**Background**
Small machine shops want one robot to tend several machines and carry parts between them. They have no room for a fixed cell at each machine. We sell and install such systems ourselves, so our own engineers must be able to repair the robot at the customer's site. The product is a mobile manipulator: a self-driving battery base that carries a six-axis collaborative arm and an open deck for parts. The arm is to be our own build. We expect to make 100 robots a year.

**Goals**
- The arm handles 6 kg and reaches at least 800 mm from the shoulder to the last wrist joint.
- The deck takes 50 kg and one 600 x 400 mm tray, at a height of 700 to 850 mm.
- The robot works in aisles 800 mm wide and draws up to a machine sideways.
- Top speed is at least 1 m/s. From there it stops within 0.5 m of the start of braking, in any direction.
- It works an 8-hour shift and may charge itself at a dock between jobs.
- One person changes the battery from one side with hand tools.

**Constraints**
- At most 1,250 x 650 mm over everything that sticks out, and at most 250 kg unloaded.
- Indoor workshop floors with swarf and dust, and up to 10 mm out of flat under one wheel.
- Tool face to ISO 9409-1-50-4-M6. Our grippers have an eight-pole M8 plug and need 24 V and RS-485.
- Protection of people to ISO 3691-4, with a stop button in reach from every side.
- Selling price about €45,000, so parts and labour may cost €25,000.
- We are a sheet-metal and machining workshop. Tooling for any one part may cost €8,000 at most, and one fitter with a hoist builds each robot.

**Design reasoning**

**What the aisle and the floor ask of the wheels**

At the size limit the robot is 1,250 long, so it cannot turn in an 800 aisle. It has to travel sideways. Two driven wheels with castors cannot do that. Steered wheels can, but each needs a second motor, gear and drive. Four mecanum wheels, 200 across, need one motor each, so I buy those.

Mecanum wheels steer only while all four press on the floor. On a rigid frame, a 10 mm dip unloads one of them. Springs at each wheel would cure that, but the arm would then sway on them. Instead, the front axle rocks about a lengthwise pivot by 2.1° each way. Over the 408 track that takes up 408 x tan 2.1° = 15 mm.

**A rocking axle that must sometimes be rigid**

A free rocker leaves the body on three points. I estimate that the loaded body would then lift a rear wheel at 0.2 g sideways, or 0.145 g with the deck load off centre. Holding all braking to 0.1 g is no answer: even from 1 m/s it takes 1²/(2 x 0.98) = 0.51 m.

So two spring-applied callipers lock the rocker whenever a stop begins, before any hard ramp, and while the arm works. They hold 2 x 800 N x 0.132 m = 211 N m. Locked, the body should stand up to about 0.34 g, and ramps are limited to 0.25 g. While the rocker is free, sideways and curved travel stays at 0.1 g.

**Wheel drives**

At the mass limit with deck and tool loaded, 306 kg braking at 0.25 g needs 306 x 2.45 = 750 N. That is 750/4 x 0.1 m = 19 N m a wheel. Each 400 W gearmotor, at 25:1, gives 30 N m rated and 64 peak. At 120 rpm, or 2 turns a second, the speed is 2 x π x 0.2 m = 1.26 m/s.

The wheel's middle lies 54 outside its mounting plate, so the hub runs in two 6005 bearings 20 apart. In a hard stop a wheel may carry 1,500 N, which puts 1,500 x 44/20 = 3,300 N on the outer one. The rollers' side push, 190 N at a radius of 100, adds 190 x 100/20 = 950 N. Together that is two thirds of its static rating.

**Where the arm and the tray go**

With the arm in the middle, its 146 foot leaves about 465 of deck on each side, or 530 at the length limit, too little for a 600 tray. Turned crosswise, the tray would need a deck 600 wide, which with bumpers takes up the whole width limit. So the arm stands at one end and leaves 776 x 515 of deck at 767 above the floor.

On the deck itself, the arm's shoulder would be at 930, below the rim of a 200 deep tray. A step raises the foot to 873 and the shoulder to 1,035. The price is that the foot stands 107 behind the rear axle. Reaching back with 6 kg, the payload tips with up to 6 x 9.81 x 1.10 = 65 N m and the arm with roughly 80. The rest of the robot resists with about 500.

**Body: two welded boxes and a gap to see through**

The base is a 5 mm floor plate with four folded cross walls and a bolted 4 mm top plate. Eight turned pillars stand over the walls' flanges and carry the cabinet, so its load goes through those flanges into the walls. With the harness unplugged, eight M8 screws release the whole cabinet.

The pillars also open a 58 high slot all round. Two 270° laser scanners at opposite corners look out through it. Mounted outside the skin, they would add to length and width and take the knocks.

The cabinet is a frame of 30 x 30 x 2 square tube with 1.5 mm skins. The 4 mm aluminium deck spans 355 at most between tubes. With all 500 N spread over that bay, its stress is (500 x 355/8)/(457 x 4²/6) = 18 MPa, against a yield of at least 160.

At 100 a year under the price aim, press tools are out. Frame and covers are therefore nearly all laser-cut and folded, or sawn from tube. Flat blanks and simple bends follow from that.

**Six joints from three sets of parts**

Each joint is a T: a drum holds the drive, and a side branch takes the next link. The first two joints share one housing. The three wrists share motor, gear, brake, encoder and cap, and their housings differ only in their branches. This should be the largest saving towards the €25,000.

The links measure 427 and 390.5, with 96.5 more to the last wrist joint: 914 of reach. Level and stretched, the payload loads the shoulder with 6 x 9.81 x 0.914 = 54 N m. The arm itself brings the estimate to 103 to 109. With the tool turned outward and the load's centre 50 beyond its face, the lever grows to 989, which adds about 4.

| Joint | Needs, N m | Rated / peak |
|---|---|---|
| J1, J2 | up to 113 at J2 | 112 / 204 |
| J3 | about 55 | 64 / 107 |
| J4 to J6 | about 12 at J4 | 14 / 36 |

The shoulder motor gives 1.6 N m. Through 100:1, with 70 % left after losses, that is 112. Strain wave gears give this ratio in one stage with a hollow middle and their own crossed roller bearing. Planetary gears would need several stages and bring play.

The housings are A356, sand-cast round one core and machined at their ends. Dies would exceed the tooling limit, and milling from solid would turn most of the block into chips. The links are turned 6061 tube. Under J2's peak of 204 N m the upper one, 93 over 88, sees 204,000/15,700 = 13 MPa. Caps are moulded in PC-ABS, with draft and no undercuts, so that a plain two-plate tool is enough.

**Wires through the middle**

Power and bus run from joint to joint through the hollow shafts, 14 clear in J1 to J3 and 8 in the wrists. That keeps loops off the outside, where they would snag on machines. It also means small two-pole plugs, threaded one after another. The base's harness rises through 70 mm bushes between the pillars.

**A battery one person can lift**

At an assumed 400 W average, eight hours take 3.2 kWh. A pack that held this with a quarter in reserve would need 89 Ah and weigh some 44 kg. I take 40 Ah at 20 kg and use the dock. It charges at 48 V x 25 A = 1.2 kW, so a shift includes about an hour and a half there. The pack slides out sideways after a hatch with four screws and its switch edge's lead, then the pack's plug and two more screws.

**Stopping for people**

Scanners, switch edges and five stop buttons feed a two-channel safety controller. A scanner stop brakes on the motors and leaves power on. A stop button also drops the contactor within 0.6 s. Scanners, safety modules, wheels, gearmotors, strain wave gears, motors, brakes and controllers are all bought.

Each side's switch edge is 830 long, crosses both wheels and ends 13 short of the bumpers. One of 354, about as long as the panel that carries it, would leave some 250 open at each wheel. The stop buttons on the ends sit at 663 in the front door and at 844 in the skin over the rear door. Down on the base, at 101, one would have to stoop for them.

**Building and repairing it**

The fitter starts with the welded base, then adds the rocker, wheel drives, electrics and covers. The cabinet is lowered on to the pillars, whose cones guide it. The arm is built from foot to flange and hoisted on, and doors and deck close the cabinet. In service, each joint's drive board lies under a cap with three screws.

**Check against the brief**

- Payload 6 kg: not shown yet. At the 800 asked for, with the tool turned outward, the load's lever is 800 + 92 + 50 = 942, or 55 N m. The arm adds up to 55, so J2 needs 110 of its rated 112: too close for an estimate. At the full 914, J2 has about 3 % of its rated torque spare, and with the tool turned outward it may need slightly more than that rating. How long it can hold such a pose is to be tested. Before release the arm must be weighed, and J2 given a stronger motor if the sum still leaves no room. Acceleration uses its peak.
- Reach: met, 914.
- Deck: met, 767 high, 50 kg, and the tray fits. In a hard stop only the step holds the tray, and only toward the arm: the deck's other three sides need a rim.
- Aisle and sideways approach: met. The robot is 564 wide.
- Speed: met, 1.26 m/s ahead and sideways. Diagonally only two wheels drive, and the limit is 1.26/√2 = 0.89. Stop: 1.26²/(2 x 2.45) = 0.32 m by calculation, plus 0.06 m in the 50 ms that the locks take to close. Grip and tipping are to be tested.
- Shift: to be tested. It depends on dock visits.
- Battery change: met in layout, to be tried by one person.
- Size: met, 1,124 x 564 over the bumpers.
- Mass: estimated at 200 to 225 kg, to be weighed.
- Floor: met while the rocker is free, 15 mm against 10. Locked in a stop, it cannot follow a dip: the grip left then must be worked out. Sheet boxes round the wheels keep swarf from the electrics, to be tested. Against dust the fans have filters, but the side doors' vents still need them.
- Tool face and plug: met, with four M6 on a 50 circle and an eight-pole M8 socket for 24 V and RS-485. The data lines' surge clamp needs a discharge test and does not guard against lasting 24 V, so the tool board still needs a transceiver and a clamp that both withstand it.
- ISO 3691-4: not met yet, and to be tested. The scanners look out some 265 to 300 above the floor, so anything lower is left to the switch edges. That is the price of the slot, and it is too high: before release the scanners must move down until they see a person lying on the floor. Where they then stand, and what that costs in length, width or room for the electrics, is still to be worked out.
- Stop buttons: met in layout, to be tried. There is one on each side and end, 663 to 844 above the floor, and one on the pendant.
- Cost and tooling: not costed. Shared joints, sand castings and folded sheet serve them. Both need quotes before release.
- Building by one fitter, and repair on site: laid out for, to be tried. Boards, brakes and encoders come out behind the caps.

The joints also have no hard stops, so software alone limits their turn. That is a miss too. Five of them turn 360 each way, and a fixed pin would stop those too soon. A stop that lets a full turn pass, its room in the drum and its strength against the peak torque are still to be worked out. None of these changes is in the model yet: it still has the high scanners and the joints without hard stops, and lacks the deck's rim, the vents' filters and the tool board's tougher parts.

design.py (build123d, millimetres) builds the pieces and their assembly, and ends with product, the parts list, where each made piece names the folder of its shop programs. Its other words: bodies: what moves as one, the first standing still; joins: how the copies of a body hold; joints: a tree, each at 0 in the pose drawn; stops: copies that meet at the end of a range; couples: gears, screws, belts and cables; rolls: how it runs on the floor; cables: drawn only; order: each copy with the way it comes from, and how far; show: about six seconds of the product at work; along: threaded on before the wire is fixed; carries: the load of its use; yearly: how many are made in a year; spec: the ratings, loads, sizes and flows of such a product; drives: what moves each axis; tools: tool points with their payload; tolerances: datums, sizes and fits that matter, by piece. Part 1 of 4:

FILE: design.py
"""Mobile manipulator: a mecanum-wheeled base, a stepped cabinet and a six-axis collaborative arm."""

import functools
import math
from types import SimpleNamespace as Sizes

from build123d import *


# ---------------------------------------------------------------- Shop standards
skin = 1.5  # covers and doors
lead = 0.5  # lead-in chamfer of spigots, bores and seats
broken = 0.3  # edges of bought rings
slip, wide_slip = 0.04, 0.08  # play of a pilot or a bonded seat, and of the arm's large spigots, off the shaft
sliding = 0.01  # play of a bearing's outer ring in its seat, and of the pilots between a gear and its motor, H6; the gear's screws draw home a pilot that comes out tight
tight = 0.02  # interference of a press fit
stretch, most_stretch = 0.02, 1.8  # how much smaller than its seat a silicone ring is made: a share, and at most
clearance = {2.5: 2.9, 3: 3.4, 4: 4.5, 5: 5.5, 6: 6.6, 8: 9}  # ISO 273, medium
pitch = {2: 0.4, 2.5: 0.45, 3: 0.5, 4: 0.7, 5: 0.8, 6: 1, 8: 1.25, 22: 1}
cap_head = {2.5: (4.5, 2), 3: (5.5, 2.5), 4: (7, 3), 5: (8.5, 4), 6: (10, 5), 8: (13, 6)}  # ISO 4762: head, key
clinch_nut = {4: (5.4, 7.9), 5: (6.4, 8.7)}  # self-clinching nuts: hole, body
rivet_nut = Sizes(d=6, l=10, head=6.8)  # M4, flush
sink_ratio = 2.24  # ISO 10642: head over thread
button_hole, button_thread = 22.3, 22  # IEC 60947-5-1 panel hole

# ---------------------------------------------------------------- Body
length, width, corner = 1080, 520, 55
skirt_z, ledge_z, cabinet_z, deck_z, step_z = 44, 251, 309, 767, 873
step_x = -240
seam = 1  # between the base's panels
middle_x, end_x = 159, 416  # where those seams lie
arch_top, arch_foot, arch_z = 120, 176, 82  # wheel openings
shelf_y, tab_w = 160, 28  # the panels' top flanges reach in to shelf_y; bottom tabs
tab_gap, tab_hole, face_hole = 2, 7, 5.5  # a cover hangs by its top flange; its tab passes this far under the floor plate, and its lower holes leave room for coat and bends
tab_screw = Sizes(shoulder=6, l=6, thread=4.5, head=(13, 2), washer=3.5)  # seats on its shoulder; a foam washer keeps the tab from rattling
panel_lug = Sizes(x=400, z=76, w=16, h=36, t=5)  # takes the screw in a wheel panel's face
neck_x, neck_y, neck_start, neck_chamfer, neck_notch = 484, 198, 438, 46, 140
neck_top, neck_screw_z, neck_screws_x = 307, 292, (-200, 0, 372)
neck_screws_y = (-115, 80)  # on either side of the buttons
neck_button_z, neck_button_pitch, button_plate = 274, 44, (144, 44)
dip_top, dip_foot, dip_z = 230, 176, 231  # finger room under the neck's buttons
antenna_x, antenna_z, antenna_l = -384, 284, 92
scanner_at, scanner_d, scanner_flange, scanner_pcd, scanner_sunk = (486, 204), 62, 84, 74, 45
light_z, light_h, light_x, light_y = 91, 14, 465, 183
rear_light_y, rear_light_l = 172, 52
front_window = Sizes(w=154, h=51, z=171, cut=(27, 22))
rear_window = Sizes(w=96, h=30, z=226)
window_t, window_lap = 2, 4
rear_stop_z, end_stop, small_cup = 844, (0, 131), Sizes(d=42, depth=5, r=3.5)  # the ends' stop buttons: over the rear door, and about the middle of the end door
charge = Sizes(w=114, h=56, z=172)
grille_y, grille_z, grille_pitch = 128, 168, 9
bumper = Sizes(z=60, h=20, out=22, x=428)
side_strip = Sizes(z=58, h=16, out=20, l=830)  # runs on across both wheels
bumper_lead, strip_lead, lead_d = 100, 130, 5  # where the switch edges' leads pass the wall
contact_l, speaker_l = 38, 26

# ---------------------------------------------------------------- Running gear and frame
wheel_x, wheel_y, wheel_d, wheel_w = 283, 204, 200, 84
rollers, roller_d, roller_l, roller_pin = 8, 40, 78, 8
wheel_heads = Sizes(pcd=100, count=6, d=8, h=2, nut=10)  # the screws of a wheel's side plate, and the nuts of its rollers' pins
axle_z = wheel_d / 2
floor_t, top_t, wall_t, cheek_t = 5, 4, 5, 6  # each as thick as the screws that it holds
floor_z = skirt_z + skin + tab_gap + floor_t  # upper face of the floor plate
top_z = ledge_z - skin  # upper face of the top plate
plate_inset = 5
bay = 58  # from an axle to the cross walls on either side of it
wall_w, wall_flange = 300, 44
cheek_y, cheek_top, rocker_z, rocker_half = 150, 150, 58, 55
rocker_swing, wheel_notch_y, end_play, shim_t = 2.1, 147.5, 0.2, 0.5
pivot_d, pivot_pcd, pivot_head, bush_d, bush_collar = 20, 36, 5, 25, 30
bush_play = 0.08  # pressing the bush in takes half of it
axle_lock = Sizes(y=132, w=30, l=70, z=(160, 230), slot=188, screws=(208, 222), gap=0.5, slide=2)  # running gap on each side of the blade, and how far the calliper floats each way
lock_carrier = Sizes(t=12, h=28, pin=8, pins=18)
lock_blade = Sizes(w=20, t=6, z=(84, 181), screws=(95, 120))
wheel_box = Sizes(half=104, opening=160)
carrier = Sizes(pilot=70, flange=96, flange_t=8, pcd=83, gear_pcd=58, back=4, seats=(4, 24), top=36, end_play=0.1)
hub = Sizes(d=25, flange=48, face=50, pcd=36, bore=14, key=5, groove=23.9, spacer=30)
gearmotor = Sizes(d=68, l=134, shaft=36)
wall_hole_y, wall_hole_z, wall_hole_d = 80, 185, 70
pillar_y, pillar_d, pillar_bore = 120, 30, 10
pillar_pilot = Sizes(d=16, below=3.5, above=2.5, lead=2, play=(0.3, 1))  # its spigots in the top plate, and in the cabinet's sole
harness_at, harness_d = (-wheel_x, 0), 70
bracket_x, bracket_w, bracket_t, bracket_foot = 510, 100, 3, 34
battery = Sizes(l=270, w=360, h=160, flange=21, holes=(220, 192), hole=6.5, tongue=(200, 14), play=0.5)
battery_front = Sizes(handle=(130, 36, 14), handle_z=-30, pole=(115, 40), fuse=(35, 40), socket=(-85, 40))  # about the middle of the face behind the hatch
battery_plug = Sizes(w=56, h=22, l=44, sunk=16, wall=4, socket=22)
battery_rail = Sizes(w=14, t=5, mouth=218, lead=(30, 8))
battery_stop = Sizes(h=25, t=5)
hatch_post = Sizes(t=4, x=(139, 167), leg=25, top=238, screw_x=147, screws=130)

# ---------------------------------------------------------------- Cabinet
door_z, door_gap, door_depth = 345, 2, 15
side_door = Sizes(w=480, h=374, latch=58)
end_door = Sizes(w=386, h=374, latch=58)
rear_door = Sizes(w=386, h=470, latch=33)
rosette_pitch, rosette_d, rosette_holes, rosette_hole = 22.6, 16, 8, 3
rosette_rows = ((106, 15), (129, 11))  # from the door's middle, and how many
vent_at, vent_step, vent_rings, vent_hole = (-395, 661), 18.6, 3, 4.5
stop_at, large_cup = (391, 663), Sizes(d=82, depth=30, r=6)
latch = Sizes(w=32, h=118, pivot=-32, screws=100, hole=22)
hinge_in, hinge_end, hinge_pin, lug_t = 5.5, 50, 4, 5
jamb = Sizes(w=8, t=4, l=380, back=2)  # stiffens a door opening's edge, and carries lugs or keeper
keeper = Sizes(t=2, w=40, leg=4, tongue=14, foam=(12, 6))
cord = Sizes(d=2, reach=250, inside=24, below=8.5, eye=(14, 28), bend=8, stretch=1)  # checks a door at a right angle
screen = Sizes(w=170, h=135, at=(15, -132), cut=(150, 105), depth=34, screws=(120, 120))  # in the rear door
rear_buttons = [(-108, -190 + 51 * k) for k in range(3)]
recess = Sizes(w=264, h=266, r=35, depth=60, y=82)
tube, tube_wall = 30, 2  # frame
sole_t, deck_t, lid_t, arm_plate_t, deck_gap = 3, 4, 3, 12, 1
tall_posts_x, short_posts_x, deck_rails_x = (-472, -280), (275, 470), (-225, 160)
shelf_z, shelf_w, shelf_t = 500, 370, 2
sleeve = Sizes(d=14, wall=2.5, hole=14.5, l=29)  # keeps a bolt from crushing a frame tube
rail_bush = Sizes(d=22, hole=22.5, l=30)  # solid metal under the head of each screw that holds the cabinet down
plug_y, plug_d = 150, 28  # spare cable ways in the step's top
fan_size, fan_t, fan_holes, guard_wire = 120, 25, 105, 1.6

# ---------------------------------------------------------------- Arm
arm_x = -390
shoulder_z, upper_arm, forearm, wrist_1, wrist_2, wrist_3 = 162.5, 427, 390.5, 147.5, 96.5, 92
pose = Sizes(base=2, lean=17, droop=45.5, tilt=40, swing=-5)
ring_w = 3  # the turning seam
cap_slant, cap_wall, cap_bead, cap_rib, cap_draft = 25, 2.5, 0.6, 2.3, 0.6
band_t, head_sink = 1.5, 0.3
cast_r, run_out = 2.5, 1  # inside corners of the castings, and how much wider a long branch is cored behind its socket
foot = Sizes(d=146, rim=17, neck=60, pcd=132, thread=20, dowel=6, dowel_depth=10, notch=(12, 14))
tool = Sizes(d=75, spigot=63, spigot_h=6, bore=31.5, pcd=50, thread=12, dowel=6)  # ISO 9409-1-50-4-M6
tool_room = Sizes(ledge=26, d=38, floor=39, relief=(52, 3), socket=34, board=65, pcd=58, mouth=14, tvs_behind=4)

# Motors, with what turns behind them
big_motor = Sizes(can=76, stator=70, gap=42, winding=62, stack=(47, 72), wall=(78, 87), bearing=(25, 37, 7), wave=(24, 8), shaft_bore=18, rotor=30, tube=16,
                  brake=(58, 12), brake_pcd=50, head=7, seal=(33, 4), groove=(8, 3.5), screw=3, brake_screw=25, pillars=(30, 8), pillar_pcd=68, board=80, board_hole=20,
                  cable=6.5, phase=1.6, wire=2.3, mouths=(32, 19, 27), pins=(2.5, -2.5, 11), spring=2, clip=(22.9, 29, 1.2), ring_bearing=(20, 27, 4),
                  wave_tight=0.04, tube_tight=0.06)  # interference where nothing else holds: the shaft in the wave generator's H7 bore, the output tube in its flange's H8 bore
small_motor = Sizes(can=56, stator=50, gap=30, winding=44, stack=(34, 46), wall=(51, 57.5), bearing=(15, 24, 5), wave=(14, 4), shaft_bore=11, rotor=20, tube=10,
                    brake=(40, 10), brake_pcd=33, head=6, seal=(21, 3), groove=(6, 3), screw=2.5, brake_screw=20, pillars=(30, 8), pillar_pcd=49, board=60, board_hole=12,
                    cable=5, phase=1.2, wire=1.5, mouths=(20, 13.5, 23.5), pins=(-2.25, -4.75, 4), spring=1.5, clip=(13.4, 17.6, 1), ring_bearing=(12, 18, 4),
                    wave_tight=0.03, tube_tight=0.05)
board_t, board_flat, shaft_flats = 1.6, 3, (0.35, 0.5)  # a plug passes between the board's flat and the drum
abutment, clip_play = 3, 0.1  # a shoulder for a motor bearing's outer ring is this much narrower than the ring; a circlip's groove is this much wider than the clip, DIN 471
pilot_h, register_h = 1.5, 2  # the pilots that centre gear, brake and encoder head, and the recess in the gear's back
counter_t, lining_t, brake_gap = 1.5, 2, 0.1  # the released disc has this gap on each side
encoder = Sizes(ring=3.5, gap=0.5, shaft_step=1.2, tube_step=0.5, screw=(2, 4))  # each ring sits on a step, held by a set screw
tube_wall_t, tube_lip, tube_seal_w = 1, 1, 3
wire_edge = 0.8  # radius of the mouth where the wires leave the hollow shaft
stack_pin = Sizes(d=3, l=16, sunk=5, hole=3.1)  # clocks motor can, bearing plate and gear in their housing
plugs = Sizes(rim=0, hub=120, wrist=160, wrist_mouth=17, motor=240, brake=38, encoder=-38, tool=60, inset=3, z=2.2, peg=1.7, peg_back=3.2)  # bearings of the boards' sockets from the branch

# Sockets: a spigot in a bore, clocked by a dowel in a notch, and held by radial screws under a band. d is the band's outside
socket_118 = Sizes(d=118, bore=107, deep=11, at=5.5, screw=(4, 10), count=8, key=(4, 8))
socket_96 = Sizes(d=96, bore=85, deep=11, at=5.5, screw=(4, 10), count=8, key=(4, 8))
socket_90 = Sizes(d=90, bore=79, deep=11, at=5.5, screw=(4, 10), count=8, key=(4, 8))
socket_77 = Sizes(d=77, bore=68, deep=8.5, at=4.2, screw=(3, 8), count=6, key=(3, 8))

# Joints: drum, the branch's height over the mouth, the cap's top and edge
large = Sizes(d=118, h=65, top=137, edge=8, blend=5, wall=4, socket=socket_118, motor=big_motor, gear=110, out=84, spline=63, gear_z=(0, 10, 33), pcd=102, out_pcd=74,
              screw=4, count=12, out_count=16, long=40, short=12, plate=3, flange=4, ledge=(92, 10), web=5, cup=91)
medium = Sizes(d=96, h=63, top=132, edge=6, blend=5, wall=4, socket=socket_96, motor=big_motor, gear=90, out=70, spline=51, gear_z=(4, 13, 33), pcd=83, out_pcd=60,
               screw=3, count=12, out_count=16, long=35, short=16, plate=3, flange=4, ledge=(78, 10), web=5, cup=71)
small = Sizes(d=77, h=43, top=103, edge=5, blend=3, wall=3.5, socket=socket_77, motor=small_motor, gear=70, out=50, spline=35, gear_z=(0, 7, 23), pcd=64, out_pcd=42,
              screw=3, count=8, out_count=8, long=30, short=10, plate=2.5, flange=3.5, ledge=(58, 8), web=4, cup=56)
gear_ratio = 100

shoulder_branch, elbow_branch, bend_leg, wrist_1_branch = 78, 64, 75, 62
forearm_y, bend_r = 10, 50
upper_arm_y = shoulder_branch + ring_w + large.h
bend_drop = upper_arm_y - medium.h - ring_w - forearm_y
wrist_2_branch = wrist_1 - forearm_y - small.h - ring_w
wrist_3_branch = wrist_2 - small.h - ring_w
foot_h = shoulder_z - large.h - ring_w
upper_tube = Sizes(l=upper_arm - shoulder_branch - elbow_branch, wide=socket_118, narrow=socket_96, laps=(9, 5), flare=22, wall=2.5, twist=0)
fore_tube = Sizes(l=forearm - bend_leg - wrist_1_branch, wide=socket_90, narrow=socket_77, laps=(6, 5), flare=18, wall=2.5, twist=180)

UP, DOWN = (Align.CENTER, Align.CENTER, Align.MIN), (Align.CENTER, Align.CENTER, Align.MAX)
X, Y, Z = Vector(1, 0, 0), Vector(0, 1, 0), Vector(0, 0, 1)


# ================================================================ Features
def frame(origin, z, x=None):
    return Plane(origin, x_dir=x, z_dir=z).location


def circle_of(pcd, count, z=0, start=0):
    return [Rot(0, 0, start + 360 * k / count) * Pos(pcd / 2, 0, z) for k in range(count)]


def grid_of(dx, dy, z=0):
    """The corners of a rectangle, or the ends of a line if one side is 0."""
    return [Pos(x, y, z) for x in sorted({-dx / 2, dx / 2}) for y in sorted({-dy / 2, dy / 2})]


def flipped(places):
    return [p * Rot(180, 0, 0) for p in places]


def holes(places, d, depth):
    """Holes that run from each place against its z."""
    with Locations(*places):
        Cylinder(d / 2, depth, align=DOWN, mode=Mode.SUBTRACT)


def sunk_holes(places, screw, depth, below=0.0):
    """Holes for countersunk screws whose heads lie this far below the face."""
    with Locations(*places):
        CounterSinkHole(clearance[screw] / 2, sink_ratio * screw / 2 + below, depth, 90)


def disc(d, z0, z1, at=(0, 0), mode=Mode.ADD):
    with Locations((*at, min(z0, z1))):
        Cylinder(d / 2, abs(z1 - z0), align=UP, mode=mode)


def block(l, w, z0, z1, at=(0, 0), r=0, mode=Mode.ADD):
    """A block between two heights, its upright edges rounded by r."""
    with BuildSketch(Plane.XY.offset(z0)) as plan:
        with Locations(at):
            RectangleRounded(l, w, r) if r else Rectangle(l, w)
    extrude(plan.sketch, amount=z1 - z0, mode=mode)


def section(*corners):
    """Half section of a round piece. A corner is (diameter, z), or (diameter, z, chamfer); a negative chamfer is a radius."""
    with BuildSketch(Plane.XZ) as half:
        Polygon(*[(d / 2, z) for d, z, *_ in corners], align=None)
        for d, z, *edge in corners:
            if edge:
                vertex = half.vertices().sort_by_distance((d / 2, z))[0]
                chamfer(vertex, edge[0]) if edge[0] > 0 else fillet(vertex, -edge[0])
    return half.sketch


def ring_section(bore, d, z0, z1, edge=0):
    cut = (edge,) if edge else ()
    return section((bore, z0, *cut), (d, z0, *cut), (d, z1, *cut), (bore, z1, *cut))


def bent_section(plane, points, t, r):
    """Section of bent sheet. The points lie on one face, the metal to their left; r is the bends' inside radius."""
    points = [Vector(p) for p in points]
    lefts = [Z.cross(b - a).normalized() for a, b in zip(points, points[1:])]
    mitres = [lefts[0], *((a + b) / (1 + a.dot(b)) for a, b in zip(lefts, lefts[1:])), lefts[-1]]
    others = [p + m * t for p, m in zip(points, mitres)]
    with BuildSketch(plane) as strip:
        Polygon(*[(p.X, p.Y) for p in points + others[::-1]], align=None)
        for k in range(1, len(points) - 1):
            turns_left = lefts[k - 1].cross(lefts[k]).Z > 0
            for spot, radius in ((points[k], r + t * turns_left), (others[k], r + t * (not turns_left))):
                fillet(strip.vertices().sort_by_distance(spot)[0], radius)
    return strip.sketch


def tapped(places, d, depth):
    """The tapped holes of a bought unit, as the product lists them."""
    return [{"male": False, "d": d, "pitch": pitch[d], "from": list(p.position), "to": list((p * Pos(0, 0, -depth)).position)} for p in places]


# ================================================================ Standard parts
# Socket screws are class 12.9 in the arm and 8.8 elsewhere; all that have no lock nut get medium thread locker.
# Those that hold a plastic piece, such as a joint's cap, have a dry nylon patch instead: liquid locker cracks PC, ABS and acrylic.
def key_socket(across, top, depth):
    with BuildSketch(Plane.XY.offset(top)) as hexagon:
        RegularPolygon(across / 2, 6, major_radius=False)
    extrude(hexagon.sketch, amount=-depth, mode=Mode.SUBTRACT)


@functools.cache
def make_cap_screw(d, l):  # ISO 4762
    head, key = cap_head[d]
    with BuildPart() as screw:
        revolve(section((0, -l), (d, -l, d / 10), (d, 0), (head, 0), (head, d, d / 10), (0, d)), Axis.Z)
        key_socket(key, d, 0.55 * d)
    return screw.part


@functools.cache
def make_sunk_screw(d, l):  # ISO 10642
    head = sink_ratio * d
    with BuildPart() as screw:
        revolve(section((0, -l), (d, -l, d / 10), (d, (d - head) / 2), (head, 0), (0, 0)), Axis.Z)
        key_socket(0.63 * d, 0, 0.44 * d)
    return screw.part


@functools.cache
def make_button_screw(d, l):  # ISO 7380
    head, high = 1.9 * d, 0.55 * d
    with BuildPart() as screw:
        revolve(section((0, -l), (d, -l, d / 10), (d, 0), (head, 0), (head, high * 0.3), (head * 0.78, high * 0.75), (d * 0.8, high), (0, high)), Axis.Z)
        key_socket(0.63 * d, high, 0.33 * d)
    return screw.part


def make_tab_screw():  # z = 0 is the face of its shoulder
    s, (head, high) = tab_screw, tab_screw.head
    with BuildPart() as screw:
        revolve(section((0, -s.thread), (4, -s.thread, 0.4), (4, 0), (s.shoulder, 0), (s.shoulder, s.l), (head, s.l), (head, s.l + high, lead), (0, s.l + high)), Axis.Z)
        key_socket(2.5, s.l + high, high)
    return screw.part


def make_circlip(groove, d, t):  # DIN 471; its lugs are left off
    with BuildPart() as clip:
        revolve(ring_section(groove, d, 0, t), Axis.Z)
        block(d / 2, groove / 8, 0, t, at=(-d / 2, 0), mode=Mode.SUBTRACT)
    return clip.part


@functools.cache
def make_nut(d, across, high):  # ISO 4032
    with BuildPart() as nut:
        with BuildSketch():
            RegularPolygon(across / 2, 6, major_radius=False)
            Circle(d / 2, mode=Mode.SUBTRACT)
        extrude(amount=high)
    return nut.part


def make_set_screw(d, l):  # ISO 4026
    with BuildPart() as screw:
        revolve(section((0, -l), (d, -l, d / 5), (d, 0), (0, 0)), Axis.Z)
        key_socket(0.45 * d, 0, 0.4 * d)
    return screw.part


def make_washer(bore, d, t):
    with BuildPart() as washer:
        revolve(ring_section(bore, d, 0, t), Axis.Z)
    return washer.part


def make_lip_seal(shaft, d, w):
    with BuildPart() as seal:
        revolve(section((shaft + 1.5, 0), (d, 0), (d, w, broken), (shaft + 1.5, w), (shaft, w / 2 + 0.2), (shaft, w / 2 - 0.2)), Axis.Z)
    return seal.part


def make_lock_nut(d, across, high, top):  # ISO 10511
    with BuildPart() as nut:
        add(make_nut(d, across, high))
        revolve(section((d, high), (0.94 * across, high), (0.94 * across, top, 0.07 * across), (d, top)), Axis.Z)
    return nut.part


def make_clinch_nut(d):
    shank, body = clinch_nut[d]
    with BuildPart() as nut:
        revolve(section((d, -0.9), (shank, -0.9), (shank, 0), (body, 0), (body, 2), (d, 2)), Axis.Z)
    return nut.part


def make_rivet_nut():  # setting folds its shank out behind the wall; that fold is left off
    n = rivet_nut
    with BuildPart() as nut:
        revolve(section((4, -n.l), (n.d, -n.l, broken), (n.d, (n.d - n.head) / 2), (n.head, 0), (4.8, 0), (4.8, -4), (4, -4)), Axis.Z)
    return nut.part


def make_grommet(d, t):  # snaps into a hole of d in a wall of t
    with BuildPart() as bush:
        revolve(section((d - 3, 1.2, -0.5), (d + 3, 1.2, 0.5), (d + 3, 0), (d, 0), (d, -t), (d + 1, -t), (d - 1, -t - 3), (d - 3, -t - 3)), Axis.Z)
    return bush.part


@functools.cache
def make_pin(d, l):  # ISO 2338 dowels and flush-head studs
    with BuildPart() as pin:
        revolve(section((0, 0), (d, 0), (d, l, d / 10), (0, l)), Axis.Z)
    return pin.part


@functools.cache
def make_race(bore, d, w, inner):  # sealed deep groove ball bearing; the balls count with the outer ring, as a ridge in the inner ring's groove
    between, seat = bore + 0.32 * (d - bore) + 0.1 * (not inner), bore if inner else d
    with BuildPart() as race:
        revolve(section((seat, 0, broken), (between, 0, broken), (between, 0.35 * w), (between - 0.12 * (d - bore), w / 2), (between, 0.65 * w), (between, w, broken), (seat, w, broken)), Axis.Z)
    return race.part


@functools.cache
def make_pillar(d, l):  # hexagon spacer, male below and female above
    with BuildPart() as pillar:
        with BuildSketch():
            RegularPolygon(d * 0.85, 6, major_radius=False)
        extrude(amount=l)
        disc(d, -2 * d, 0)
        disc(d, l - 6.5, l, mode=Mode.SUBTRACT)
    return pillar.part


def pillar_threads(d, l):
    return tapped([Pos(0, 0, l)], d, 6.5) + [{"male": True, "d": d, "pitch": pitch[d], "from": [0, 0, 0], "to": [0, 0, -2 * d]}]


# ================================================================ Arm: shells
def rebate(socket):
    return socket.d - 2 * band_t


def radial(socket, d, z):
    """A socket's screw places on diameter d at height z, each with its z pointing outward."""
    return [p * Rot(0, 90, 0) for p in circle_of(d, socket.count, z, 180 / socket.count)]


def socket_holes(socket, mouth):
    """The countersunk holes of a socket whose mouth looks along the z of the given place."""
    return [mouth * p for p in radial(socket, rebate(socket), -socket.at)]


def key_place(d, z, twist=0):
    """Where a socket's dowel crosses diameter d, its z pointing outward."""
    return Rot(0, 0, twist) * Pos(d / 2, 0, z) * Rot(0, 90, 0)


def key_depth(socket):
    """How deep the dowel sits in its spigot; its other end stays under the band."""
    return socket.key[1] - (rebate(socket) - socket.bore) / 2 + head_sink


def notch_depth(socket):
    return socket.at + socket.key[0] / 2 + lead


def cut_notch(socket, mouth):
    with Locations(mouth * Pos((socket.bore + socket.d) / 4, 0, 0)):
        Box((socket.d - socket.bore) / 2 + 2, socket.key[0], notch_depth(socket), align=DOWN, mode=Mode.SUBTRACT)


def cut_socket(socket, mouth):
    """The band's rebate, the screw holes and the notch of a socket."""
    with Locations(mouth):
        add(Solid.revolve(ring_section(rebate(socket), socket.d + 2, -socket.deep, 0).face(), 360, Axis.Z), mode=Mode.SUBTRACT)
        add(Solid.make_cone(socket.bore / 2 - lead, socket.bore / 2 + lead, 2 * lead, Plane.XY.offset(-2 * lead)), mode=Mode.SUBTRACT)
    sunk_holes(socket_holes(socket, mouth), socket.screw[0], 7, head_sink)
    cut_notch(socket, mouth)


def branch_mouth(j, branch):
    return frame((branch, 0, j.h), X, Z)


def cap_seam(j):
    """The slanted plane between housing and cap: it clears the branch, and falls away on the other side."""
    slant = math.radians(cap_slant)
    return Plane((0, 0, j.h + j.d / 2 + j.blend + 1 - j.d / 2 * math.tan(slant)), x_dir=(math.cos(slant), 0, math.sin(slant)), z_dir=(-math.sin(slant), 0, math.cos(slant)))


def ledge_span(j):
    """The ledge in the housing that the gear's screws go into."""
    front = j.gear_z[2] + j.plate + j.flange
    return front, front + j.ledge[1]


def housing_outside(j, branch, front=0, top=None):
    """A drum and its branch, blended where they meet."""
    with BuildPart() as tee:
        with Locations(Pos(0, 0, front) * Rot(0, 0, 180)):
            Cylinder(j.d / 2, (top or j.top) - front, align=UP)
        with Locations(branch_mouth(j, branch)):
            Cylinder(j.d / 2 - 1, branch, align=DOWN)
        fillet(tee.edges().filter_by(GeomType.BSPLINE), j.blend)
    return tee.part


def branch_room(j, branch):
    """The hollow of the branch: it opens into the drum behind the ledge."""
    with BuildPart() as room:
        with Locations(branch_mouth(j, branch)):
            Cylinder(j.socket.bore / 2, branch, align=DOWN)
        if branch > j.d:
            bore, land = j.socket.bore, -j.socket.deep - 0.6
            revolve(branch_mouth(j, branch) * section((0, land), (bore, land), (bore + run_out, land - 3), (bore + run_out, -branch), (0, -branch)), Axis((0, 0, j.h), X))
        sill = ledge_span(j)[1] + cast_r + 0.5
        disc(j.d, 0, sill, mode=Mode.SUBTRACT)
        block(j.d / 2, j.d, 0, sill, mode=Mode.SUBTRACT)
    return room.part


def joint_housing(j, branch):
    front, back = ledge_span(j)
    with BuildPart() as housing:
        add(housing_outside(j, branch))
        split(bisect_by=cap_seam(j), keep=Keep.BOTTOM)
        inside = j.d - 2 * j.wall
        revolve(section((0, 0), (j.gear + 2 * lead, 0), (j.gear, lead), (j.gear, front), (j.ledge[0], front), (j.ledge[0], back), (inside, back, -cast_r), (inside, j.top), (0, j.top)), Axis.Z, mode=Mode.SUBTRACT)
        add(branch_room(j, branch), mode=Mode.SUBTRACT)
        cut_socket(j.socket, branch_mouth(j, branch))
        holes(flipped(gear_screws(j, front)), j.screw, back - front + cast_r)
        holes(flipped(stack_pin_at(j, front)), stack_pin.d, back - front + cast_r)
    return housing.part


def make_shoulder_housing():  # J1 and J2
    return joint_housing(large, shoulder_branch)


def make_elbow_housing():
    return joint_housing(medium, elbow_branch)


def make_first_wrist_housing():
    return joint_housing(small, wrist_1_branch)


def make_second_wrist_housing():
    return joint_housing(small, wrist_2_branch)


def make_third_wrist_housing():
    return joint_housing(small, wrist_3_branch)


def board_z(m):
    return m.wall[1] + m.pillars[0]


def pillar_places(m, z):
    return circle_of(m.pillar_pcd, 3, z, 60)


def cap_seat(m):
    return board_z(m) + board_t + m.pillars[1]


def drafted(d, z0, z1, widening=False, edge=()):
    """Half section of a moulded round: d across at z0, and narrower or wider by the draft at z1."""
    change = 2 * (z1 - z0) * math.tan(math.radians(cap_draft))
    return section((0, z0), (d, z0), (d + change if widening else d - change, z1, *edge), (0, z1))


def make_cap(j):
    m, slant, roof = j.motor, cap_seam(j), j.top - cap_wall
    low = slant.origin.Z - j.d / 2 * math.tan(math.radians(cap_slant)) - 4
    lip, thinning = j.d - 2 * j.wall - 1.6, (roof - low) * math.tan(math.radians(cap_draft))
    with BuildPart() as rib:
        for z, less in ((low, thinning), (roof + 1, 0)):
            with BuildSketch(Plane.XY.offset(z)), Locations((lip / 2 + 1, 0)):
                Rectangle(7 - 2 * less, cap_rib - 2 * less)
        loft()
    with BuildPart() as ribs, PolarLocations(0, 3, 60):
        add(rib.part)
    with BuildPart() as tongues:  # the ribs reach past the seam, and centre the cap in the housing
        revolve(drafted(lip, low, roof, widening=True), Axis.Z)
        add(ribs.part, mode=Mode.INTERSECT)
        split(bisect_by=slant.offset(-2.5), keep=Keep.TOP)
        split(bisect_by=slant, keep=Keep.BOTTOM)
    with BuildPart() as room:
        revolve(drafted(j.d - 2 * cap_wall, low, roof, edge=[cap_wall - j.edge]), Axis.Z)
        add(ribs.part, mode=Mode.SUBTRACT)
    with BuildPart() as cap:
        revolve(drafted(j.d + 2 * cap_bead + thinning, low, roof), Axis.Z)
        split(bisect_by=slant.offset(3.5), keep=Keep.BOTTOM)
        revolve(drafted(j.d, low, j.top, edge=[-j.edge]), Axis.Z)
        add(room.part, mode=Mode.SUBTRACT)
        split(bisect_by=slant, keep=Keep.TOP)
        add(tongues.part)
        with Locations(*pillar_places(m, 0)):
            add(Solid.revolve(drafted(3.2 * m.screw, cap_seat(m), roof + 1, widening=True).face(), 360, Axis.Z))
            add(Solid.revolve(drafted(2.1 * m.screw, cap_seat(m) + cap_wall, j.top, widening=True).face(), 360, Axis.Z), mode=Mode.SUBTRACT)
        holes(pillar_places(m, j.top), clearance[m.screw], j.top - cap_seat(m))
    return cap.part


bend_outside = (socket_96.d - 2, socket_90.d - 2)
bend_mouths = (frame((0, 0, bend_drop), Z, X), frame((bend_leg, 0, 0), X, Z))


def bend_body(first, last, past=0):
    """The elbow: a quarter turn, and two legs that taper to the diameters of their sockets."""
    middle = (first + last) / 2
    with BuildPart() as body:
        with BuildSketch(Plane.XY.offset(bend_r)):
            Circle(middle / 2)
        revolve(axis=Axis((bend_r, 0, bend_r), (0, -1, 0)), revolution_arc=90)
        for mouth, leg, d in zip(bend_mouths, (bend_drop - bend_r, bend_leg - bend_r), (first, last)):
            profile = section((0, -leg), (middle, -leg), (d, -socket_96.deep - 1), (d, past), (0, past))
            revolve(mouth * profile, Axis(mouth.position, mouth.z_axis.direction))
    return body.part


def make_elbow_bend():
    with BuildPart() as bend:
        add(bend_body(*bend_outside))
        add(bend_body(socket_96.bore, socket_90.bore, 1), mode=Mode.SUBTRACT)
        for socket, mouth in zip((socket_96, socket_90), bend_mouths):
            cut_socket(socket, mouth)
    return bend.part


def make_link_tube(t):
    wide, narrow = t.wide, t.narrow
    d, collar = rebate(narrow), t.laps[0] + 3
    bore, neck, mouth = d - 2 * t.wall, narrow.bore - 12, wide.bore - 11
    with BuildPart() as link:
        revolve(section((max(mouth, bore), -wide.deep), (wide.bore - wide_slip, -wide.deep, lead), (wide.bore - wide_slip, 0), (rebate(wide), 0), (rebate(wide), t.laps[0]), (wide.d - 1, t.laps[0]),
                        (wide.d - 1, collar + 1, -3), (d, collar + t.flare / 2, -t.flare), (d, t.l), (narrow.bore - wide_slip, t.l), (narrow.bore - wide_slip, t.l + narrow.deep, lead),
                        (neck, t.l + narrow.deep), (neck, t.l - 4), (bore, t.l - 12), *([(bore, collar + 4), (mouth, 6)] if mouth > bore else [])), Axis.Z)
        holes(radial(wide, wide.bore, -wide.at), wide.screw[0], 9)
        holes(radial(narrow, narrow.bore, t.l + narrow.at), narrow.screw[0], 9)
        holes([key_place(wide.bore, -wide.at)], wide.key[0], 9)
        holes([key_place(narrow.bore, t.l + narrow.at, t.twist)], narrow.key[0], 9)
    return link.part


foot_bolts, foot_dowels = circle_of(foot.pcd, 4, 0, 45), circle_of(foot.pcd, 2, 0, 90)


def make_foot():
    s = socket_118
    with BuildPart() as base:
        revolve(section((s.bore, 0, lead), (foot.d, 0, lead), (foot.d, foot.rim + 7, -35), (s.d, foot.neck - 5, -35), (s.d, foot_h - s.deep, 1), (rebate(s), foot_h - s.deep),
                        (rebate(s), foot_h), (s.bore, foot_h, lead)), Axis.Z)
        sunk_holes(socket_holes(s, Pos(0, 0, foot_h)), s.screw[0], 7, head_sink)
        cut_notch(s, Pos(0, 0, foot_h))
        holes(flipped(foot_bolts), 8, foot.thread)  # four M8 on a 132 circle, from below
        holes(flipped(foot_dowels), foot.dowel, foot.dowel_depth)
        block(foot.d / 2, foot.notch[0], 0, foot.notch[1], at=(foot.d / 2, 0), mode=Mode.SUBTRACT)
    return base.part


tool_face = small.h - wrist_3
tool_mouth = Pos(0, 0, -ring_w)
tool_socket_at = frame((-tool.d / 2, 0, -tool_room.socket), -X, Z)
tool_bolts, tool_dowel = circle_of(tool.pcd, 4, tool_face, 45), circle_of(tool.pcd, 1, tool_face, 180)
tool_board_screws = circle_of(tool_room.pcd, 3, -tool_room.ledge)


def make_tool_flange():
    s, shoulder = socket_77, tool_face + tool.spigot_h
    relief, under = tool_room.relief[0], -tool_room.ledge - tool_room.relief[1]  # clears the leads under the board
    with BuildPart() as flange:
        revolve(section((0, shoulder), (tool.bore, shoulder), (tool.bore, tool_face, lead), (tool.spigot, tool_face, lead), (tool.spigot, shoulder), (tool.d, shoulder, 2), (tool.d, -ring_w - s.deep),
                        (rebate(s), -ring_w - s.deep), (rebate(s), -ring_w), (s.bore, -ring_w, lead), (s.bore, -tool_room.ledge), (relief, -tool_room.ledge, lead),
                        (relief, under), (tool_room.d, under, lead), (tool_room.d, -tool_room.floor), (0, -tool_room.floor)), Axis.Z)
        sunk_holes(socket_holes(s, tool_mouth), s.screw[0], 7, head_sink)
        cut_notch(s, tool_mouth)
        holes(flipped(tool_bolts), 6, tool.thread)
        holes(flipped(tool_dowel), tool.dowel, tool.dowel)
        holes(tool_board_screws, 2.5, 7)
        holes([tool_socket_at], 8, tool.d / 2)
    return flange.part


def make_tool_socket():  # M8, eight poles, IEC 61076-2-104
    with BuildPart() as plug:
        disc(8, -9, 0)
        disc(10, 0, 2.5)
        disc(8, 2.5, 7)
        disc(5.5, 3, 7, mode=Mode.SUBTRACT)
    return plug.part


def pegs(bearing, mouth, facing):
    """The holes for the two pegs of a Nano-Fit socket; its plug, 7.5 over the corners, passes the wrists' bore of 8."""
    return [Rot(0, 0, bearing) * Pos(mouth, 0, board_t) * Rot(0, 0, facing) * Pos(-plugs.peg_back, y, 0) for y in small_motor.pins[:2]]


def make_tool_board():
    with BuildPart() as board:
        disc(tool_room.board, 0, board_t)
        holes(circle_of(tool_room.pcd, 3, board_t), 2.7, board_t)
        holes(pegs(plugs.tool, tool_room.mouth, 180), plugs.peg, board_t)
    return board.part


def unstretched(seat):
    return round(seat - min(stretch * seat, most_stretch), 1)


def make_seam_ring(j):  # covers the turning seam, and grips the output flange's collar; the gear's own lip seal keeps the grease in
    with BuildPart() as ring:
        revolve(ring_section(unstretched(j.d - 5), j.d, -ring_w, -lead), Axis.Z)
    return ring.part


def make_band(socket, lap=0):  # stretched over a socket's screws, and lapping on to the tube if there is one
    with BuildPart() as band:
        revolve(ring_section(unstretched(rebate(socket)), socket.d, -socket.deep, lap), Axis.Z)
    return band.part


# ================================================================ Arm: what the drums hide
def gear_screws(j, z):
    return circle_of(j.pcd, j.count, z, 180 / j.count)


def stack_pin_at(j, z):
    return circle_of(j.pcd, 1, z, 180)


def output_screws(j, z):
    return circle_of(j.out_pcd, j.out_count, z)


def race_z(j):
    return (j.gear_z[1] + j.gear_z[2]) / 2


def register_d(j):
    """The recess in a gear's back, ground true to its teeth, that the bearing plate's pilot enters."""
    return j.out + 4


def make_gear_ring(j):  # flexspline, with the crossed roller bearing's outer ring
    face, front, back = j.gear_z
    bore, race, floor = j.out + 0.4, race_z(j), back - register_h
    with BuildPart() as ring:
        revolve(section((j.gear - wide_slip, front, lead), (j.gear - wide_slip, back), (register_d(j), back, broken), (register_d(j), floor), (j.spline - 1.6, floor), (j.spline - 1.6, face + 4),
                        (j.spline, face + 4), (j.spline, floor - 1.5), (bore, floor - 1.5), (bore, race + 3), (bore + 6, race), (bore, race - 3), (bore, front)), Axis.Z)
        holes(gear_screws(j, back), clearance[j.screw], back)
        holes(stack_pin_at(j, back), stack_pin.hole, stack_pin.l / 2)
    return ring.part


def make_gear_output(j):  # circular spline, with the inner ring and its rollers
    face, race, back = j.gear_z[0], race_z(j), j.gear_z[2] - register_h - 2
    with BuildPart() as ring:
        revolve(section((j.spline + 0.4, face, broken), (j.out, face), (j.out, race - 3), (j.out + 6, race), (j.out, race + 3), (j.out, back), (j.spline + 0.4, back)), Axis.Z)
        holes(flipped(output_screws(j, face)), j.screw, 10)
    return ring.part


def nose_z(j):
    """The front of the bearing plate's nose, and of the seal in it."""
    return j.gear_z[2] - j.motor.seal[1] - lead


def wave_seat(j):
    """The length of a motor shaft that the wave generator is pressed on."""
    return j.motor.wave[1] + tube_seal_w, nose_z(j) - lead


def clip_groove(m):
    """Root diameter and both flanks of the groove behind the rear bearing."""
    return m.clip[0], m.wall[1], m.wall[1] + m.clip[2] + clip_play


def flat_x(m, k):
    """The flats on both ends of a motor shaft, which drive the gear (0) and the brake (1)."""
    return (m.wave[0] - slip) / 2 - shaft_flats[k]


def flat_spans(j):
    front, stop = wave_seat(j)
    return (front, stop - lead), (clip_groove(j.motor)[2], ring_z(j.motor, 0))


def fill_flat(m, k, z0, z1):
    block(1, m.wave[0] / 2, z0, z1, at=(flat_x(m, k) + slip / 2 + 0.5, 0))


def make_wave_generator(j):  # elliptical cam in its thin bearing, drawn round
    (seat, front), back = j.motor.wave, wave_seat(j)[1]
    middle = (front + back) / 2
    with BuildPart() as cam:
        revolve(section((seat, front), (j.spline - 2, front), (j.spline - 2, middle), (seat + 8, middle), (seat + 8, back), (seat, back, broken)), Axis.Z)
        fill_flat(j.motor, 0, *flat_spans(j)[0])
    return cam.part


def make_output_flange(j):
    s, face, end, pipe = j.socket, j.gear_z[0], -ring_w - j.socket.deep, j.motor.tube
    pilot, collar, boss, stop = j.spline + 0.4 - slip, j.d - 5, j.motor.wave[1] - 0.5, tube_lip - j.web
    hub_corners = [(j.out - 2, -lead), (j.out - 2, face)]
    tube_seat = [(pipe + 8, face + 2), (pipe + 8, boss), (pipe, boss, lead), (pipe, stop), (pipe - 2 * tube_wall_t, stop), (pipe - 2 * tube_wall_t, -j.web, -wire_edge)]
    with BuildPart() as flange:
        revolve(section((j.cup, end, lead), (s.bore - wide_slip, end, lead), (s.bore - wide_slip, -ring_w), (collar, -ring_w), (collar, -lead), *hub_corners, (pilot, face), (pilot, face + 2, lead),
                        *tube_seat, (j.cup, -j.web)), Axis.Z)
        holes(output_screws(j, face), clearance[j.screw], face + j.web)
        holes(radial(s, s.bore, -ring_w - s.at), s.screw[0], (s.bore - j.cup) / 2 + 1)
        holes([key_place(s.bore, -ring_w - s.at)], s.key[0], (s.bore - j.cup) / 2 + 1)
    return flange.part


def bearing_seats(j):
    """Where the motor's bearings begin. The front one floats on a wave spring. The rear one locates the shaft both ways against the gear's thrust, 260 N at most:
    its outer ring lies between the can's shoulder and the brake, its inner ring between the shaft's shoulder and a circlip."""
    m = j.motor
    return j.gear_z[2] + m.spring, m.wall[1] - m.bearing[2]


def make_bearing_plate(j):  # a pilot on each face centres gear and motor can on the bearing; its nose holds the seal that keeps the gear's grease from the motor
    m, front, back = j.motor, j.gear_z[2], j.gear_z[2] + j.plate
    seat, top, nose, pilot = m.bearing[1] + sliding, bearing_seats(j)[0] + m.bearing[2], m.seal[0] + 8, register_d(j) - sliding
    with BuildPart() as plate:
        revolve(section((m.seal[0], nose_z(j), broken), (nose, nose_z(j), lead), (nose, front - pilot_h), (pilot, front - pilot_h, broken), (pilot, front), (j.gear - wide_slip, front),
                        (j.gear - wide_slip, back, lead), (m.stator - sliding, back), (m.stator - sliding, top, lead), (seat, top, lead), (seat, front), (m.seal[0], front)), Axis.Z)
        holes(gear_screws(j, back), clearance[j.screw], j.plate)
        holes(stack_pin_at(j, back), stack_pin.hole, j.plate)
    return plate.part


def make_bearing_spring(m):  # between the bearing plate and the front bearing's outer ring; drawn as a plain ring of its fitted height
    with BuildPart() as spring:
        revolve(ring_section(m.bearing[1] - abutment, m.bearing[1] - 0.2, 0, m.spring), Axis.Z)
    return spring.part


def lead_hole(m):
    return Rot(0, 0, plugs.motor) * frame((m.can / 2, 0, m.stack[1] + 0.8 + m.cable / 2), X, Z)


def brake_screws(m, z):
    return circle_of(m.brake_pcd, 3, z)


def make_motor_can(j):
    m, front = j.motor, j.gear_z[2] + j.plate
    d, (wide, deep), floor, rim = m.bearing[1], m.groove, bearing_seats(j)[1], m.wall[1] + pilot_h
    brake_seat = [(m.brake[0] + 3, m.wall[1]), (m.brake[0] + 3, rim), (m.brake[0], rim, broken), (m.brake[0], m.wall[1])]
    bearing_seat = [(d + sliding, m.wall[1], broken), (d + sliding, floor), (d - abutment, floor), (d - abutment, m.wall[0], lead)]
    with BuildPart() as can:
        revolve(section((m.stator, front, lead), (j.gear - wide_slip, front), (j.gear - wide_slip, front + j.flange, lead), (m.can, front + j.flange), (m.can, m.wall[1], lead),
                        *brake_seat, *bearing_seat, (m.winding, m.wall[0]), (m.winding, m.stack[1]), (m.stator, m.stack[1])), Axis.Z)
        holes(gear_screws(j, front + j.flange), clearance[j.screw], j.flange)
        holes(stack_pin_at(j, front + j.flange), stack_pin.hole, j.flange)
        holes(brake_screws(m, m.wall[1]), m.screw, m.wall[1] - m.wall[0])
        holes(pillar_places(m, m.wall[1]), m.screw, 3 * m.screw)
        with Locations(lead_hole(m)):
            add(Solid.revolve(section((0, 0), (m.cable, 0), (m.cable, -lead_depth(m)), (0, -lead_depth(m) - 0.3 * m.cable)).face(), 360, Axis.Z), mode=Mode.SUBTRACT)
        with BuildSketch(Plane.XY.offset(m.wall[1]).rotated((0, 0, plugs.motor))):  # the leads lie in this groove while the can passes the housing's ledge
            SlotCenterPoint((m.can / 2 + wide, 0), (m.can / 2 - deep + wide / 2, 0), wide)
        extrude(amount=-groove_l(m), mode=Mode.SUBTRACT)
    return can.part


def groove_l(m):
    return m.wall[1] - m.stack[1]


def lead_depth(m):
    return (m.can - m.winding) / 2 + 0.5


def make_lead_grommet(m):  # keeps the phase leads off the can
    with BuildPart() as grommet:
        revolve(ring_section(m.cable - 1, m.cable - slip, 0.5 - lead_depth(m), -m.groove[1]), Axis.Z)
    return grommet.part


def make_stator(m):
    (z0, z1), coil = m.stack, (m.gap + 3, m.winding - 2)
    with BuildPart() as stator:
        revolve(ring_section(m.gap, m.stator - slip, z0, z1, broken), Axis.Z)
        revolve(ring_section(*coil, z0 - 3.5, z1 + 3.5, -1.5), Axis.Z)
    return stator.part


def make_rotor(m):
    with BuildPart() as rotor:
        revolve(ring_section(m.rotor, m.gap - 1, *m.stack, broken), Axis.Z)
    return rotor.part


def encoder_z(m):
    return m.wall[1] + m.brake[1]


def brake_pilot(m):
    """The step on the brake's back that centres the encoder head."""
    return m.brake[0] - 2


def ring_bearing_z(m):
    """Both faces of the ball bearing that carries the output's magnet ring. It lies over the motor's ring, flush with the back of the encoder head."""
    front = encoder_z(m) + encoder.ring + 2 * encoder.gap
    return front, front + m.ring_bearing[2]


def ring_z(m, k):
    """The front of the motor's magnet ring (0), or of the output's (1)."""
    return (encoder_z(m), ring_bearing_z(m)[1])[k] + encoder.gap


def ring_d(m):
    return m.wave[0] + 10


def ring_bore(m, k):
    return (m.wave[0] - encoder.shaft_step, m.tube - encoder.tube_step)[k]


def ring_screw(m, k):
    """The outer end of a magnet ring's set screw."""
    return frame((-(ring_bore(m, k) - tight) / 2 - encoder.screw[1], 0, ring_z(m, k) + encoder.ring / 2), -X, Z)


def ring_thread(m, k):
    return frame((-ring_d(m) / 2, 0, ring_z(m, k) + encoder.ring / 2), -X, Z), (ring_d(m) - ring_bore(m, k)) / 2


def journals(j):
    near, far = bearing_seats(j)
    return (wave_seat(j)[1] + 1, near + j.motor.bearing[2]), (far, j.motor.wall[1])


def motor_shaft_blank(j, stock=0):  # stock: on the journals and the wave generator's seat, before they are ground
    m = j.motor
    (front, stop), ((start, near), (far, back)) = wave_seat(j), journals(j)
    journal, seat = m.bearing[0] + tight / 2 + stock, m.wave[0] + m.wave_tight + stock
    step, hub_seat, tail, end = m.bearing[0] + 2.6, m.wave[0] - slip, ring_bore(m, 0) - tight, ring_z(m, 0) + encoder.ring
    with BuildPart() as shaft:
        revolve(section((m.shaft_bore, front), (seat, front, broken), (seat, stop), (journal, start), (journal, near), (step, near), (step, m.stack[0] - 3),
                        (m.rotor + 4, m.stack[0] - 3), (m.rotor + 4, m.stack[0]), (m.rotor - slip, m.stack[0]), (m.rotor - slip, m.stack[1], lead), (step, m.stack[1]), (step, far), (journal, far),
                        (journal, back, broken), (hub_seat, back), (hub_seat, ring_z(m, 0)), (tail, ring_z(m, 0)), (tail, end, broken), (m.shaft_bore, end)), Axis.Z)
    return shaft.part


def make_motor_shaft(j):
    m, (root, *flanks) = j.motor, clip_groove(j.motor)
    with BuildPart() as shaft:
        add(motor_shaft_blank(j))
        revolve(ring_section(root, m.rotor, *flanks), Axis.Z, mode=Mode.SUBTRACT)
        for k, span in enumerate(flat_spans(j)):
            block(2, m.wave[0], *span, at=(flat_x(m, k) + 1, 0), mode=Mode.SUBTRACT)
    return shaft.part


def tube_lands(j):
    """Diameter and span of an output tube's press seat, which ends short of the seal, of its shank, and of the step for its magnet ring."""
    m, seat_end, shoulder = j.motor, j.motor.wave[1] - lead, ring_bearing_z(j.motor)[0]
    return (m.tube + m.tube_tight, (tube_lip - j.web, seat_end)), (m.tube, (seat_end, shoulder)), (ring_bore(m, 1) - tight, (shoulder, ring_z(m, 1) + encoder.ring))


def make_output_tube(j, stock=0):  # shields the cable, and turns the absolute encoder's ring; hardened and ground for its seal. stock: before it is ground
    (seat, (start, seat_end)), (shank, (_, shoulder)), (land, (_, end)) = tube_lands(j)
    bore, head, d, tail = j.motor.tube - 2 * tube_wall_t, seat + stock, shank + stock, land + stock
    with BuildPart() as pipe:
        revolve(section((bore, start), (head, start), (head, seat_end), (d, seat_end), (d, shoulder), (tail, shoulder), (tail, end, broken), (bore, end)), Axis.Z)
    return pipe.part

def make_brake(m):  # counter plate, armature, springs and coil: without current the armature pinches the disc against the plate
    z0, z1, bore, lining = m.wall[1], encoder_z(m), m.wave[0] + 5, m.brake_pcd - 5
    plate, armature = z0 + counter_t, z0 + counter_t + lining_t + 2 * brake_gap
    d, pilot, lip = m.brake[0] - tight, brake_pilot(m) - tight, m.bearing[1] - abutment
    with BuildPart() as brake:
        revolve(section((lip, z0), (d, z0, broken), (d, z1 - pilot_h), (pilot, z1 - pilot_h), (pilot, z1, broken), (bore, z1), (bore, armature), (lining, armature), (lining, plate), (lip, plate)), Axis.Z)
        holes(brake_screws(m, z1), clearance[m.screw], m.brake[1])
    return brake.part


def make_brake_disc(m):  # lined on both faces; its hub slides along the shaft, driven by the flat
    z0, z1, seat = m.wall[1] + counter_t + brake_gap, encoder_z(m) - 0.5, m.wave[0]
    with BuildPart() as lining:
        revolve(section((seat, z0, broken), (m.brake_pcd - 6, z0), (m.brake_pcd - 6, z0 + lining_t), (seat + 4, z0 + lining_t), (seat + 4, z1), (seat, z1)), Axis.Z)
        fill_flat(m, 1, z0, z1)
    return lining.part


def make_encoder_head(m):  # reads the motor's ring from its bore, and the output's from its back by two opposed sensors, whose mean cancels what run-out is left
    z0, (web, z1), room, seat = encoder_z(m), ring_bearing_z(m), ring_d(m) + 2 * encoder.gap, m.ring_bearing[1] + sliding
    rim = z0 - pilot_h + broken
    with BuildPart() as head:
        revolve(section((room, z0), (brake_pilot(m), z0), (brake_pilot(m), rim), (m.brake[0], rim), (m.brake[0], z1), (seat, z1, broken), (seat, web), (room, web)), Axis.Z)
        holes(brake_screws(m, z1), clearance[m.screw], z1 - z0)
        holes(brake_screws(m, z1), cap_head[m.screw][0] + 0.5, z1 - z0 - m.head)
    return head.part


def make_magnet_ring(m, k):  # the output's has a hub for its bearing
    (mouth, wall), (front, back), journal = ring_thread(m, k), ring_bearing_z(m), m.ring_bearing[0] + tight / 2
    with BuildPart() as ring:
        revolve(ring_section(ring_bore(m, k), ring_d(m), ring_z(m, k), ring_z(m, k) + encoder.ring), Axis.Z)
        if k:
            revolve(section((ring_bore(m, k), front), (journal, front, broken), (journal, back), (journal + 2, back), (journal + 2, ring_z(m, k)), (ring_bore(m, k), ring_z(m, k))), Axis.Z)
        holes([mouth], encoder.screw[0], wall + 1)
    return ring.part


def make_drive_board(m):
    with BuildPart() as board:
        revolve(ring_section(m.board_hole, m.board, 0, board_t), Axis.Z)
        holes(pillar_places(m, board_t), m.screw + 0.2, board_t)
        block(2 * board_flat, m.board, 0, board_t, at=(m.board / 2, 0), mode=Mode.SUBTRACT)
        if m is small_motor:
            holes(pegs(plugs.rim, m.mouths[0], 0) + pegs(plugs.hub, m.mouths[1], 180), plugs.peg, board_t)
        else:
            holes(pegs(plugs.wrist, plugs.wrist_mouth, 180), plugs.peg, board_t)
    return board.part


# ================================================================ Base: frame and running gear
wall_top = top_z - top_t
wall_places = [Pos(axle + side * bay, 0, 0) * Rot(0, 0, 90 - 90 * side) for axle in (-wheel_x, wheel_x) for side in (-1, 1)]
wall_bolt_x = wall_flange - 16
pillar_spots = [Pos(wall_bolt_x, y, 0) for y in (-pillar_y, pillar_y)]
wall_screw_spots = [Pos(wall_bolt_x, y, 0) for y in (-40, 40)]
pillar_xy = [Pos((wall * p).position) for wall in wall_places for p in pillar_spots]
top_screws = [Pos((wall * p).position + Z * top_z) for wall in wall_places for p in wall_screw_spots]
pivot_at = frame((wall_t, 0, axle_z), X, Z)
wall_holes = [frame((wall_t, y, wall_hole_z), X) for y in (-wall_hole_y, wall_hole_y)]
turned_about = [Rot(0, 0, 0), Rot(0, 0, 180)]

flange_screw_y, tab_screw_y = shelf_y + 16, width / 2 - tab_w + 11
panel_screws = {"middle": ((-110, 0, 110), (-145, 0, 145)), "wheel": ((-neck_screws_x[0], neck_screws_x[2]), (173,))}  # x of those above and below
face_screws = [frame((end * panel_lug.x, side * width / 2, panel_lug.z), Y * side, -X * side) for side in (-1, 1) for end in (1, -1)]
cover_screws = [Pos(end_x + 7.5, y, ledge_z) for y in (-100, 100)]
neck_brackets = [Pos(x, 0, 0) for x in neck_screws_x] + [Pos(neck_x - neck_y, y, 0) * Rot(0, 0, 90) for y in neck_screws_y]
neck_feet = [p * Pos(0, -flange_screw_y, ledge_z) for p in neck_brackets]
end_feet = neck_feet[len(neck_screws_x):]
lock_screws = [frame((wall_t, side * axle_lock.y, z), X) for side in (-1, 1) for z in axle_lock.screws]
battery_screws = [Pos(0, battery.holes[1], 0) * p for p in grid_of(battery.holes[0], 0)]
shell_screws = flipped([Pos(length / 2 - tab_w + 11, y, skirt_z) for y in (-140, 0, 140)])
scanner_screws = [Pos(*scanner_at, ledge_z + 3) * p for p in grid_of(0, scanner_pcd)]
bracket_screws = [Pos(bracket_x - bracket_foot + 12, y, floor_z + bracket_t) for y in (-35, 35)]

foot_t = 2
wheel_drive = Sizes(l=70, w=90, h=40, holes=(0, 102), screw=4, fins=7, at=[(x, y) for x in (-432, 432) for y in (-118, 118)])
navigator = Sizes(l=70, w=80, h=130, holes=(0, 92), screw=4, fins=7, at=[(432, 0)])
inertial = Sizes(l=40, w=36, h=22, holes=(52, 0), screw=4, fins=0, at=[(-30, -224)])
junction = Sizes(l=96, w=60, h=40, holes=(108, 0), screw=4, fins=0, at=[(-451, 212), (451, 212)], sockets=(5, 3), socket_pitch=19)
resistor = Sizes(l=60, w=30, h=20, holes=(72, 0), screw=4, fins=5, at=[(445, -215)])
contactor = Sizes(l=50, w=56, h=70, holes=(0, 68), screw=4, fins=0, at=[(-432, 0)])
bus_block = Sizes(l=60, w=30, h=40, holes=(72, 0), screw=4, fins=0, at=[(-445, -215)])
fuse = Sizes(l=80, w=30, h=30, holes=(92, 0), screw=4, fins=0, at=[(0, 0)])
fuse_block = Sizes(l=30, w=70, h=35, holes=(0, 82), screw=4, fins=0, at=[(-492, 105)])
battery_relay = Sizes(l=60, w=40, h=50, holes=(72, 0), screw=4, fins=0, at=[(-110, -226)])
floor_units = {"Wheel drive": wheel_drive, "Navigation controller": navigator, "Inertial sensor": inertial, "Brake resistor": resistor, "Contactor": contactor,
               "Bus block": bus_block, "Branch fuses": fuse_block, "Battery relay": battery_relay, "Junction box": junction}
arm_controller = Sizes(l=300, w=220, h=130, holes=(240, 236), screw=5, fins=12, at=[(-30, 60)])
computer = Sizes(l=200, w=140, h=60, holes=(150, 152), screw=4, fins=14, at=[(-130, -75)])
router = Sizes(l=110, w=80, h=35, holes=(122, 0), screw=4, fins=0, at=[(-130, 95)])


def unit_screws(u, z):
    return [Pos(*at, z) * p for at in u.at for p in grid_of(*u.holes)]


def both_sides(xs, y, z):
    return [Pos(x, side * y, z) for x in xs for side in (-1, 1)]


def panel_xs(which):
    """The x of all side panels' upper (0) or lower (1) screws."""
    return [*panel_screws["middle"][which], *(side * x for x in panel_screws["wheel"][which] for side in (-1, 1))]


def tab_screws(z):
    """Under all side panels but the battery's hatch."""
    return [p for p in both_sides(panel_xs(1), tab_screw_y, z) if p.position.Y < 0 or abs(p.position.X) > middle_x]


def both_ends(places):
    return [turn * p for turn in turned_about for p in places]


def level(places, z):
    return [Pos(p.position.X, p.position.Y, z) for p in places]


def make_floor_plate():
    with BuildPart() as plate:
        with BuildSketch(Plane.XY.offset(floor_z)):
            RectangleRounded(length - 2 * plate_inset, width - 2 * plate_inset, corner - plate_inset)
            with Locations(*grid_of(2 * wheel_x, 2 * (wheel_notch_y + 60))):
                RectangleRounded(wheel_d - 6, 120, 5, mode=Mode.SUBTRACT)
            with Locations(*grid_of(2 * panel_lug.x, width - 2 * skin)):
                Rectangle(panel_lug.w + seam, 2 * panel_lug.t, mode=Mode.SUBTRACT)
        extrude(amount=-floor_t)
        holes(tab_screws(floor_z) + level(both_ends(shell_screws), floor_z), 4, floor_t)
        holes([p for u in floor_units.values() for p in unit_screws(u, floor_z)], 4, floor_t)
        holes(level(both_ends(bracket_screws), floor_z), 5, floor_t)
        holes(level(battery_screws, floor_z), 5, floor_t)
    return plate.part


def make_cross_wall():  # x = 0 is the face toward the axle; the pivot's holes are reamed in line after welding
    with BuildPart() as wall:
        extrude(bent_section(Plane.XZ, [(wall_flange, wall_top), (0, wall_top), (0, floor_z)], wall_t, wall_t), amount=wall_w / 2, both=True)
        holes([pivot_at], pivot_d, wall_t)
        holes([pivot_at * p for p in circle_of(pivot_pcd, 3)], 5, wall_t)
        holes(wall_holes, wall_hole_d, wall_t)
        holes(lock_screws, clearance[6], wall_t)
        holes(level(pillar_spots, wall_top), clearance[8], wall_t)
        holes(level(wall_screw_spots, wall_top), 5, wall_t)
    return wall.part


def wheel_cheek(half, bottom):
    """A plate that carries a wheel's drive; x points down, and z = 0 is its outer face."""
    with BuildPart() as cheek:
        block(cheek_top - bottom, 2 * half, -cheek_t, 0, at=(axle_z - (cheek_top + bottom) / 2, 0))
        holes([Pos()], carrier.pilot, cheek_t)
        holes(carrier_screws(0), 5, cheek_t)
    return cheek.part


def carrier_screws(z):
    return circle_of(carrier.pcd, 6, z, 30)


def make_axle_plate():
    return wheel_cheek(bay, floor_z)


def make_rocker_cheek():
    return wheel_cheek(rocker_half, rocker_z)


blade_screws = [Pos(side * axle_lock.y, z - axle_z, 0) for side in (-1, 1) for z in lock_blade.screws]


def make_rocker_beam():  # deepest at the pivot, so that its ends clear the floor plate
    half, low, high = cheek_y - cheek_t, rocker_z + 8 - axle_z, cheek_top - 15 - axle_z
    with BuildPart() as beam:
        with BuildSketch():
            Polygon((-half, low), (0, low - 6), (half, low), (half, high), (0, high + 6), (-half, high), align=None)
        extrude(amount=-cheek_t)
        holes([Pos()], bush_d, cheek_t)
        sunk_holes(blade_screws, 6, cheek_t)
    return beam.part


def make_rocker_bush():
    collar = bay - rocker_half - end_play - shim_t
    with BuildPart() as bush:
        revolve(section((pivot_d + bush_play, -cheek_t, 0.3), (bush_d + 2 * tight, -cheek_t, lead), (bush_d + 2 * tight, 0), (bush_collar, 0), (bush_collar, collar), (pivot_d + bush_play, collar, lead)), Axis.Z)
    return bush.part


blade_x = bay - rocker_half + cheek_t  # from the cross wall
lock_threads, blade_threads = [frame((0, 0, z), -X) for z in axle_lock.screws], [frame((blade_x, 0, z), -X) for z in lock_blade.screws]
guide_pins = [frame((0, side * lock_carrier.pins / 2, sum(axle_lock.screws) / 2), X) for side in (-1, 1)]
carrier_z = (sum(axle_lock.screws) - lock_carrier.h) / 2


def make_lock_carrier():  # bolted to the cross wall; the calliper slides on its two pins
    c, end = lock_carrier, axle_lock.l + axle_lock.slide
    with BuildPart() as body:
        block(c.t, axle_lock.w, carrier_z, carrier_z + c.h, at=(c.t / 2, 0))
        with Locations(*guide_pins):
            add(Solid.revolve(section((0, c.t), (c.pin - slip, c.t), (c.pin - slip, end), (c.pin + 3, end), (c.pin + 3, end + 2), (0, end + 2)).face(), 360, Axis.Z))
        holes(lock_threads, 6, c.t)
    return body.part


def make_axle_lock():  # a floating calliper: its springs pinch the blade, and its coil lets it go. It centres itself on the blade, and takes no thrust
    k = axle_lock
    with BuildPart() as calliper:
        block(k.l - k.slide, k.w, *k.z, at=((k.l + k.slide) / 2, 0), r=2)
        block(2 * (lock_carrier.t + k.slide), k.w, carrier_z - 1, k.z[1], mode=Mode.SUBTRACT)
        block(lock_blade.t + 2 * k.gap, k.w, k.z[0], k.slot, at=(blade_x + lock_blade.t / 2, 0), mode=Mode.SUBTRACT)
        holes(flipped(guide_pins), lock_carrier.pin, k.l)
    return calliper.part
